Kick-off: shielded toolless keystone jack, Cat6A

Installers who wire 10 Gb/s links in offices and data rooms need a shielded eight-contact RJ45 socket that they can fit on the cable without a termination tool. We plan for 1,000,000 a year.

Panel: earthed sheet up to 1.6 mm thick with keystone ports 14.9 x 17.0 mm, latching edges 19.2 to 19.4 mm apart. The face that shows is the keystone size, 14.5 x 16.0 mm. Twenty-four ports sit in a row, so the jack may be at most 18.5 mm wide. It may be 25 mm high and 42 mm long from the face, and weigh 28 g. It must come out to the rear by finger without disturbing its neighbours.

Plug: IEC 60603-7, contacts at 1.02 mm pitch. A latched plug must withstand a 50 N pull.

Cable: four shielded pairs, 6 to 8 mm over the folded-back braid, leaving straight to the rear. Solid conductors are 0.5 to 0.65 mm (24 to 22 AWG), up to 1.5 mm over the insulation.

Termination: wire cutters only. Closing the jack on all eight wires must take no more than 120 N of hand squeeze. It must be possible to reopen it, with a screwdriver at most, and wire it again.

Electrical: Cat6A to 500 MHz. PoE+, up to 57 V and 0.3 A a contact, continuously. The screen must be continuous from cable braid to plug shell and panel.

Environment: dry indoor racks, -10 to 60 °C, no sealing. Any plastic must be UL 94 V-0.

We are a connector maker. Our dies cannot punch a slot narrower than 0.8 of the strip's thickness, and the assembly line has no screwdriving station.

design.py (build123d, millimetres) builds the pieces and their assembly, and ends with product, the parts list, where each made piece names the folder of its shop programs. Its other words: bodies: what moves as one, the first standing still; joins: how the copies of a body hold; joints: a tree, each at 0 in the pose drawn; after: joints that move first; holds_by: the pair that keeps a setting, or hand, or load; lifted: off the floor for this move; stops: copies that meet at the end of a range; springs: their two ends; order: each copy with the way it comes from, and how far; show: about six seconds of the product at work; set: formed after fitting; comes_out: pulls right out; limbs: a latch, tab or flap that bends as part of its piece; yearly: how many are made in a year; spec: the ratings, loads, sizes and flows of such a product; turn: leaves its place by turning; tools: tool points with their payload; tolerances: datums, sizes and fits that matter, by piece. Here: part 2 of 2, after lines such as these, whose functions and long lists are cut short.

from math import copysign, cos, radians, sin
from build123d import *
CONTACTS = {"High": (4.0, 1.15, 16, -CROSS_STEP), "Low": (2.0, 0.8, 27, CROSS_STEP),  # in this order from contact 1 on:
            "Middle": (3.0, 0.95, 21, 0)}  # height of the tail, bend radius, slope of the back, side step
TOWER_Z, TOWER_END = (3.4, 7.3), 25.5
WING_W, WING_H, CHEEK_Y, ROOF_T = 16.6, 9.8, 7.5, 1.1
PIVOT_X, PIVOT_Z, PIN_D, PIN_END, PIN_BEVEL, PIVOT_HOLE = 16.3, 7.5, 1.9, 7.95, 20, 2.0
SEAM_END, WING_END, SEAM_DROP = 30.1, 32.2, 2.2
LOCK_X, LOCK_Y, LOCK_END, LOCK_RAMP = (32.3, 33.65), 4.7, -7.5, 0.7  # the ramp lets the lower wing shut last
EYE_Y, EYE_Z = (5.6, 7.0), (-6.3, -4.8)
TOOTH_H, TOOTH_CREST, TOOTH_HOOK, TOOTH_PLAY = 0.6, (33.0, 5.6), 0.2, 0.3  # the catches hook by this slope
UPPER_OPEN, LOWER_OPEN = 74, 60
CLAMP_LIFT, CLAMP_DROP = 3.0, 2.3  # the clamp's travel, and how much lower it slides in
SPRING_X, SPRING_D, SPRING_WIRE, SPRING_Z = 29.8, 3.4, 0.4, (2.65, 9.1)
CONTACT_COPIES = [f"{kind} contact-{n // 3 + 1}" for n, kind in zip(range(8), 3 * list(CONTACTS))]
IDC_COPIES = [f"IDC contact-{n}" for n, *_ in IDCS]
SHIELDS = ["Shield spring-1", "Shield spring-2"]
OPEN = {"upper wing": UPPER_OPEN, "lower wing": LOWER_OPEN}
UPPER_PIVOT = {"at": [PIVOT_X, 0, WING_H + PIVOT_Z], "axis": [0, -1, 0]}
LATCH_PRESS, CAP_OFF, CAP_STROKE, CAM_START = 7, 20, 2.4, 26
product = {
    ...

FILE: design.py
    "joints": [
        {"name": "upper wing", "type": "hinge", "on": "jack", "moves": "upper", **UPPER_PIVOT,
         "range": [0, UPPER_OPEN], "holds_by": ["Upper wing-1", "Lower wing-1"]},  # caught only when shut; the lower wing yields at the click
        {"name": "lower wing", "type": "hinge", "on": "jack", "moves": "lower", "at": [PIVOT_X, 0, WING_H - PIVOT_Z], "axis": [0, 1, 0],
         "range": [0, LOWER_OPEN], "after": {"upper wing": UPPER_OPEN}, "holds_by": ["Lower wing-1", "Upper wing-1"], "lifted": True},
        {"name": "cable clamp", "type": "slide", "on": "upper", "moves": "clamp", "at": [SPRING_X, 0, WING_H + SPRING_Z[0]],
         "axis": [0, 0, 1], "range": [0, CLAMP_LIFT]},
        {"name": "wire cap", "type": "slide", "on": "jack", "moves": "cap", "at": [TOWER_END, 0, WING_H], "axis": [1, 0, 0],
         "range": [0, CAP_OFF], "after": OPEN, "comes_out": True}],

    "stops": [{"joint": "upper wing", "at": 0, "between": ["Upper wing-1", "Lower wing-1"]},
              {"joint": "upper wing", "at": UPPER_OPEN, "between": ["Upper wing-1", "Body-1"]},
              {"joint": "lower wing", "at": 0, "between": ["Lower wing-1", "Wire cap-1"]},
              {"joint": "lower wing", "at": LOWER_OPEN, "between": ["Lower wing-1", "Body-1"]},
              {"joint": "cable clamp", "at": 0, "between": ["Cable clamp-1", "Upper wing-1"]},
              {"joint": "cable clamp", "at": CLAMP_LIFT, "between": ["Cable clamp-1", "Upper wing-1"]},
              {"joint": "wire cap", "at": 0, "between": ["Wire cap-1", "IDC block-1"]}],
    "springs": [{"copy": "Clamp spring-1", "from": ["clamp", [SPRING_X, 0, WING_H + SPRING_Z[0]]],
                 "to": ["upper", [SPRING_X, 0, WING_H + SPRING_Z[1]]]}],
    "order": [
        {"put": ["Body-1"]},
        {"put": SHIELDS, "from": [-1, 0, 0], "travel": 10},
        {"put": ["Face-1"], "from": [-1, 0, 0], "travel": 12},
        {"group": "insert", "steps": [
            {"put": ["Contact carrier-1"]},
            {"put": CONTACT_COPIES, "from": [-1, 0, 0], "travel": 14},
            {"put": ["Board-1"], "from": [1, 0, 0], "travel": 5}]},
        {"put": ["@insert"], "from": [1, 0, 0], "travel": 20},
        {"put": ["IDC block-1"], "from": [1, 0, 0], "travel": 16},
        {"put": IDC_COPIES, "from": [1, 0, 0], "travel": 16},
        {"put": ["Wire cap-1"], "from": [1, 0, 0], "travel": 8},
        {"group": "lower", "steps": [{"put": ["Lower wing-1"]}, {"put": ["Liner-2"], "from": [0, 0, 1], "travel": 12}]},
        {"put": ["@lower"], "from": [0, 0, -1], "travel": 12},
        {"group": "upper", "steps": [
            {"put": ["Upper wing-1"]},
            {"put": ["Liner-1", "Clamp spring-1"], "from": [0, 0, -1], "travel": 18},
            {"put": ["Cable clamp-1"], "path": [[0, 0, -0.6], [0, 0, 0.6 - CLAMP_DROP], [12, 0, 0]]}]},
        {"put": ["@upper"], "from": [-sin(radians(CAM_START)), 0, cos(radians(CAM_START))], "travel": 12, "turn": {**UPPER_PIVOT, "angle": CAM_START}}],
    "show": [{"move": move, "seconds": seconds} for move, seconds in [
        ({"panel latch": LATCH_PRESS}, 0.3), ({"panel latch": 0}, 0.3), ({"upper wing": UPPER_OPEN}, 0.7), ({"lower wing": LOWER_OPEN}, 0.6),
        ({"wire cap": CAP_OFF}, 0.7), ({"wire cap": CAP_STROKE}, 0.7), ({"upper wing": CAM_START, "lower wing": CAM_START}, 0.6),
        ({"upper wing": 6, "lower wing": 3, "wire cap": 0}, 0.9), ({"lower wing": 0}, 0.15), ({"upper wing": 0}, 0.2),
        ({"cable clamp": CLAMP_LIFT}, 0.3), ({"cable clamp": 0}, 0.3)]],
    "tolerances": {  # the sizes that set the click of the lock
        "Upper wing": {"datums": [[PIVOT_X, WING_W / 2 - 0.4, PIVOT_Z]], "features": [{"at": [LOCK_X[0], EYE_Y[1] + 0.5, EYE_Z[1]], "place": 0.07}]},
        "Lower wing": {"datums": [[PIVOT_X, WING_W / 2 - 0.4, PIVOT_Z]],
                       "features": [{"at": [(WING_END + TOOTH_H + TOOTH_CREST[0]) / 2, sum(EYE_Y) / 2, TOOTH_CREST[1] + 0.25], "place": 0.07}]}},
    "spec": {"size": [37.9, 16.6, 22.2], "grams": 24, "watts": 0, "ip": 20, "celsius": [-10, 60],
             "mates": [["Face-1", "keystone jack"], ["Face-1", "RJ45 jack"]],
             "swap": {"pull": [1, 0, 0], "grip": "Upper wing-1", "release": "panel latch", "tools": False},  # tilted off its hook
             "amps": {f"{kind} contact-1": 0.3 for kind in (*CONTACTS, "IDC")}},
}
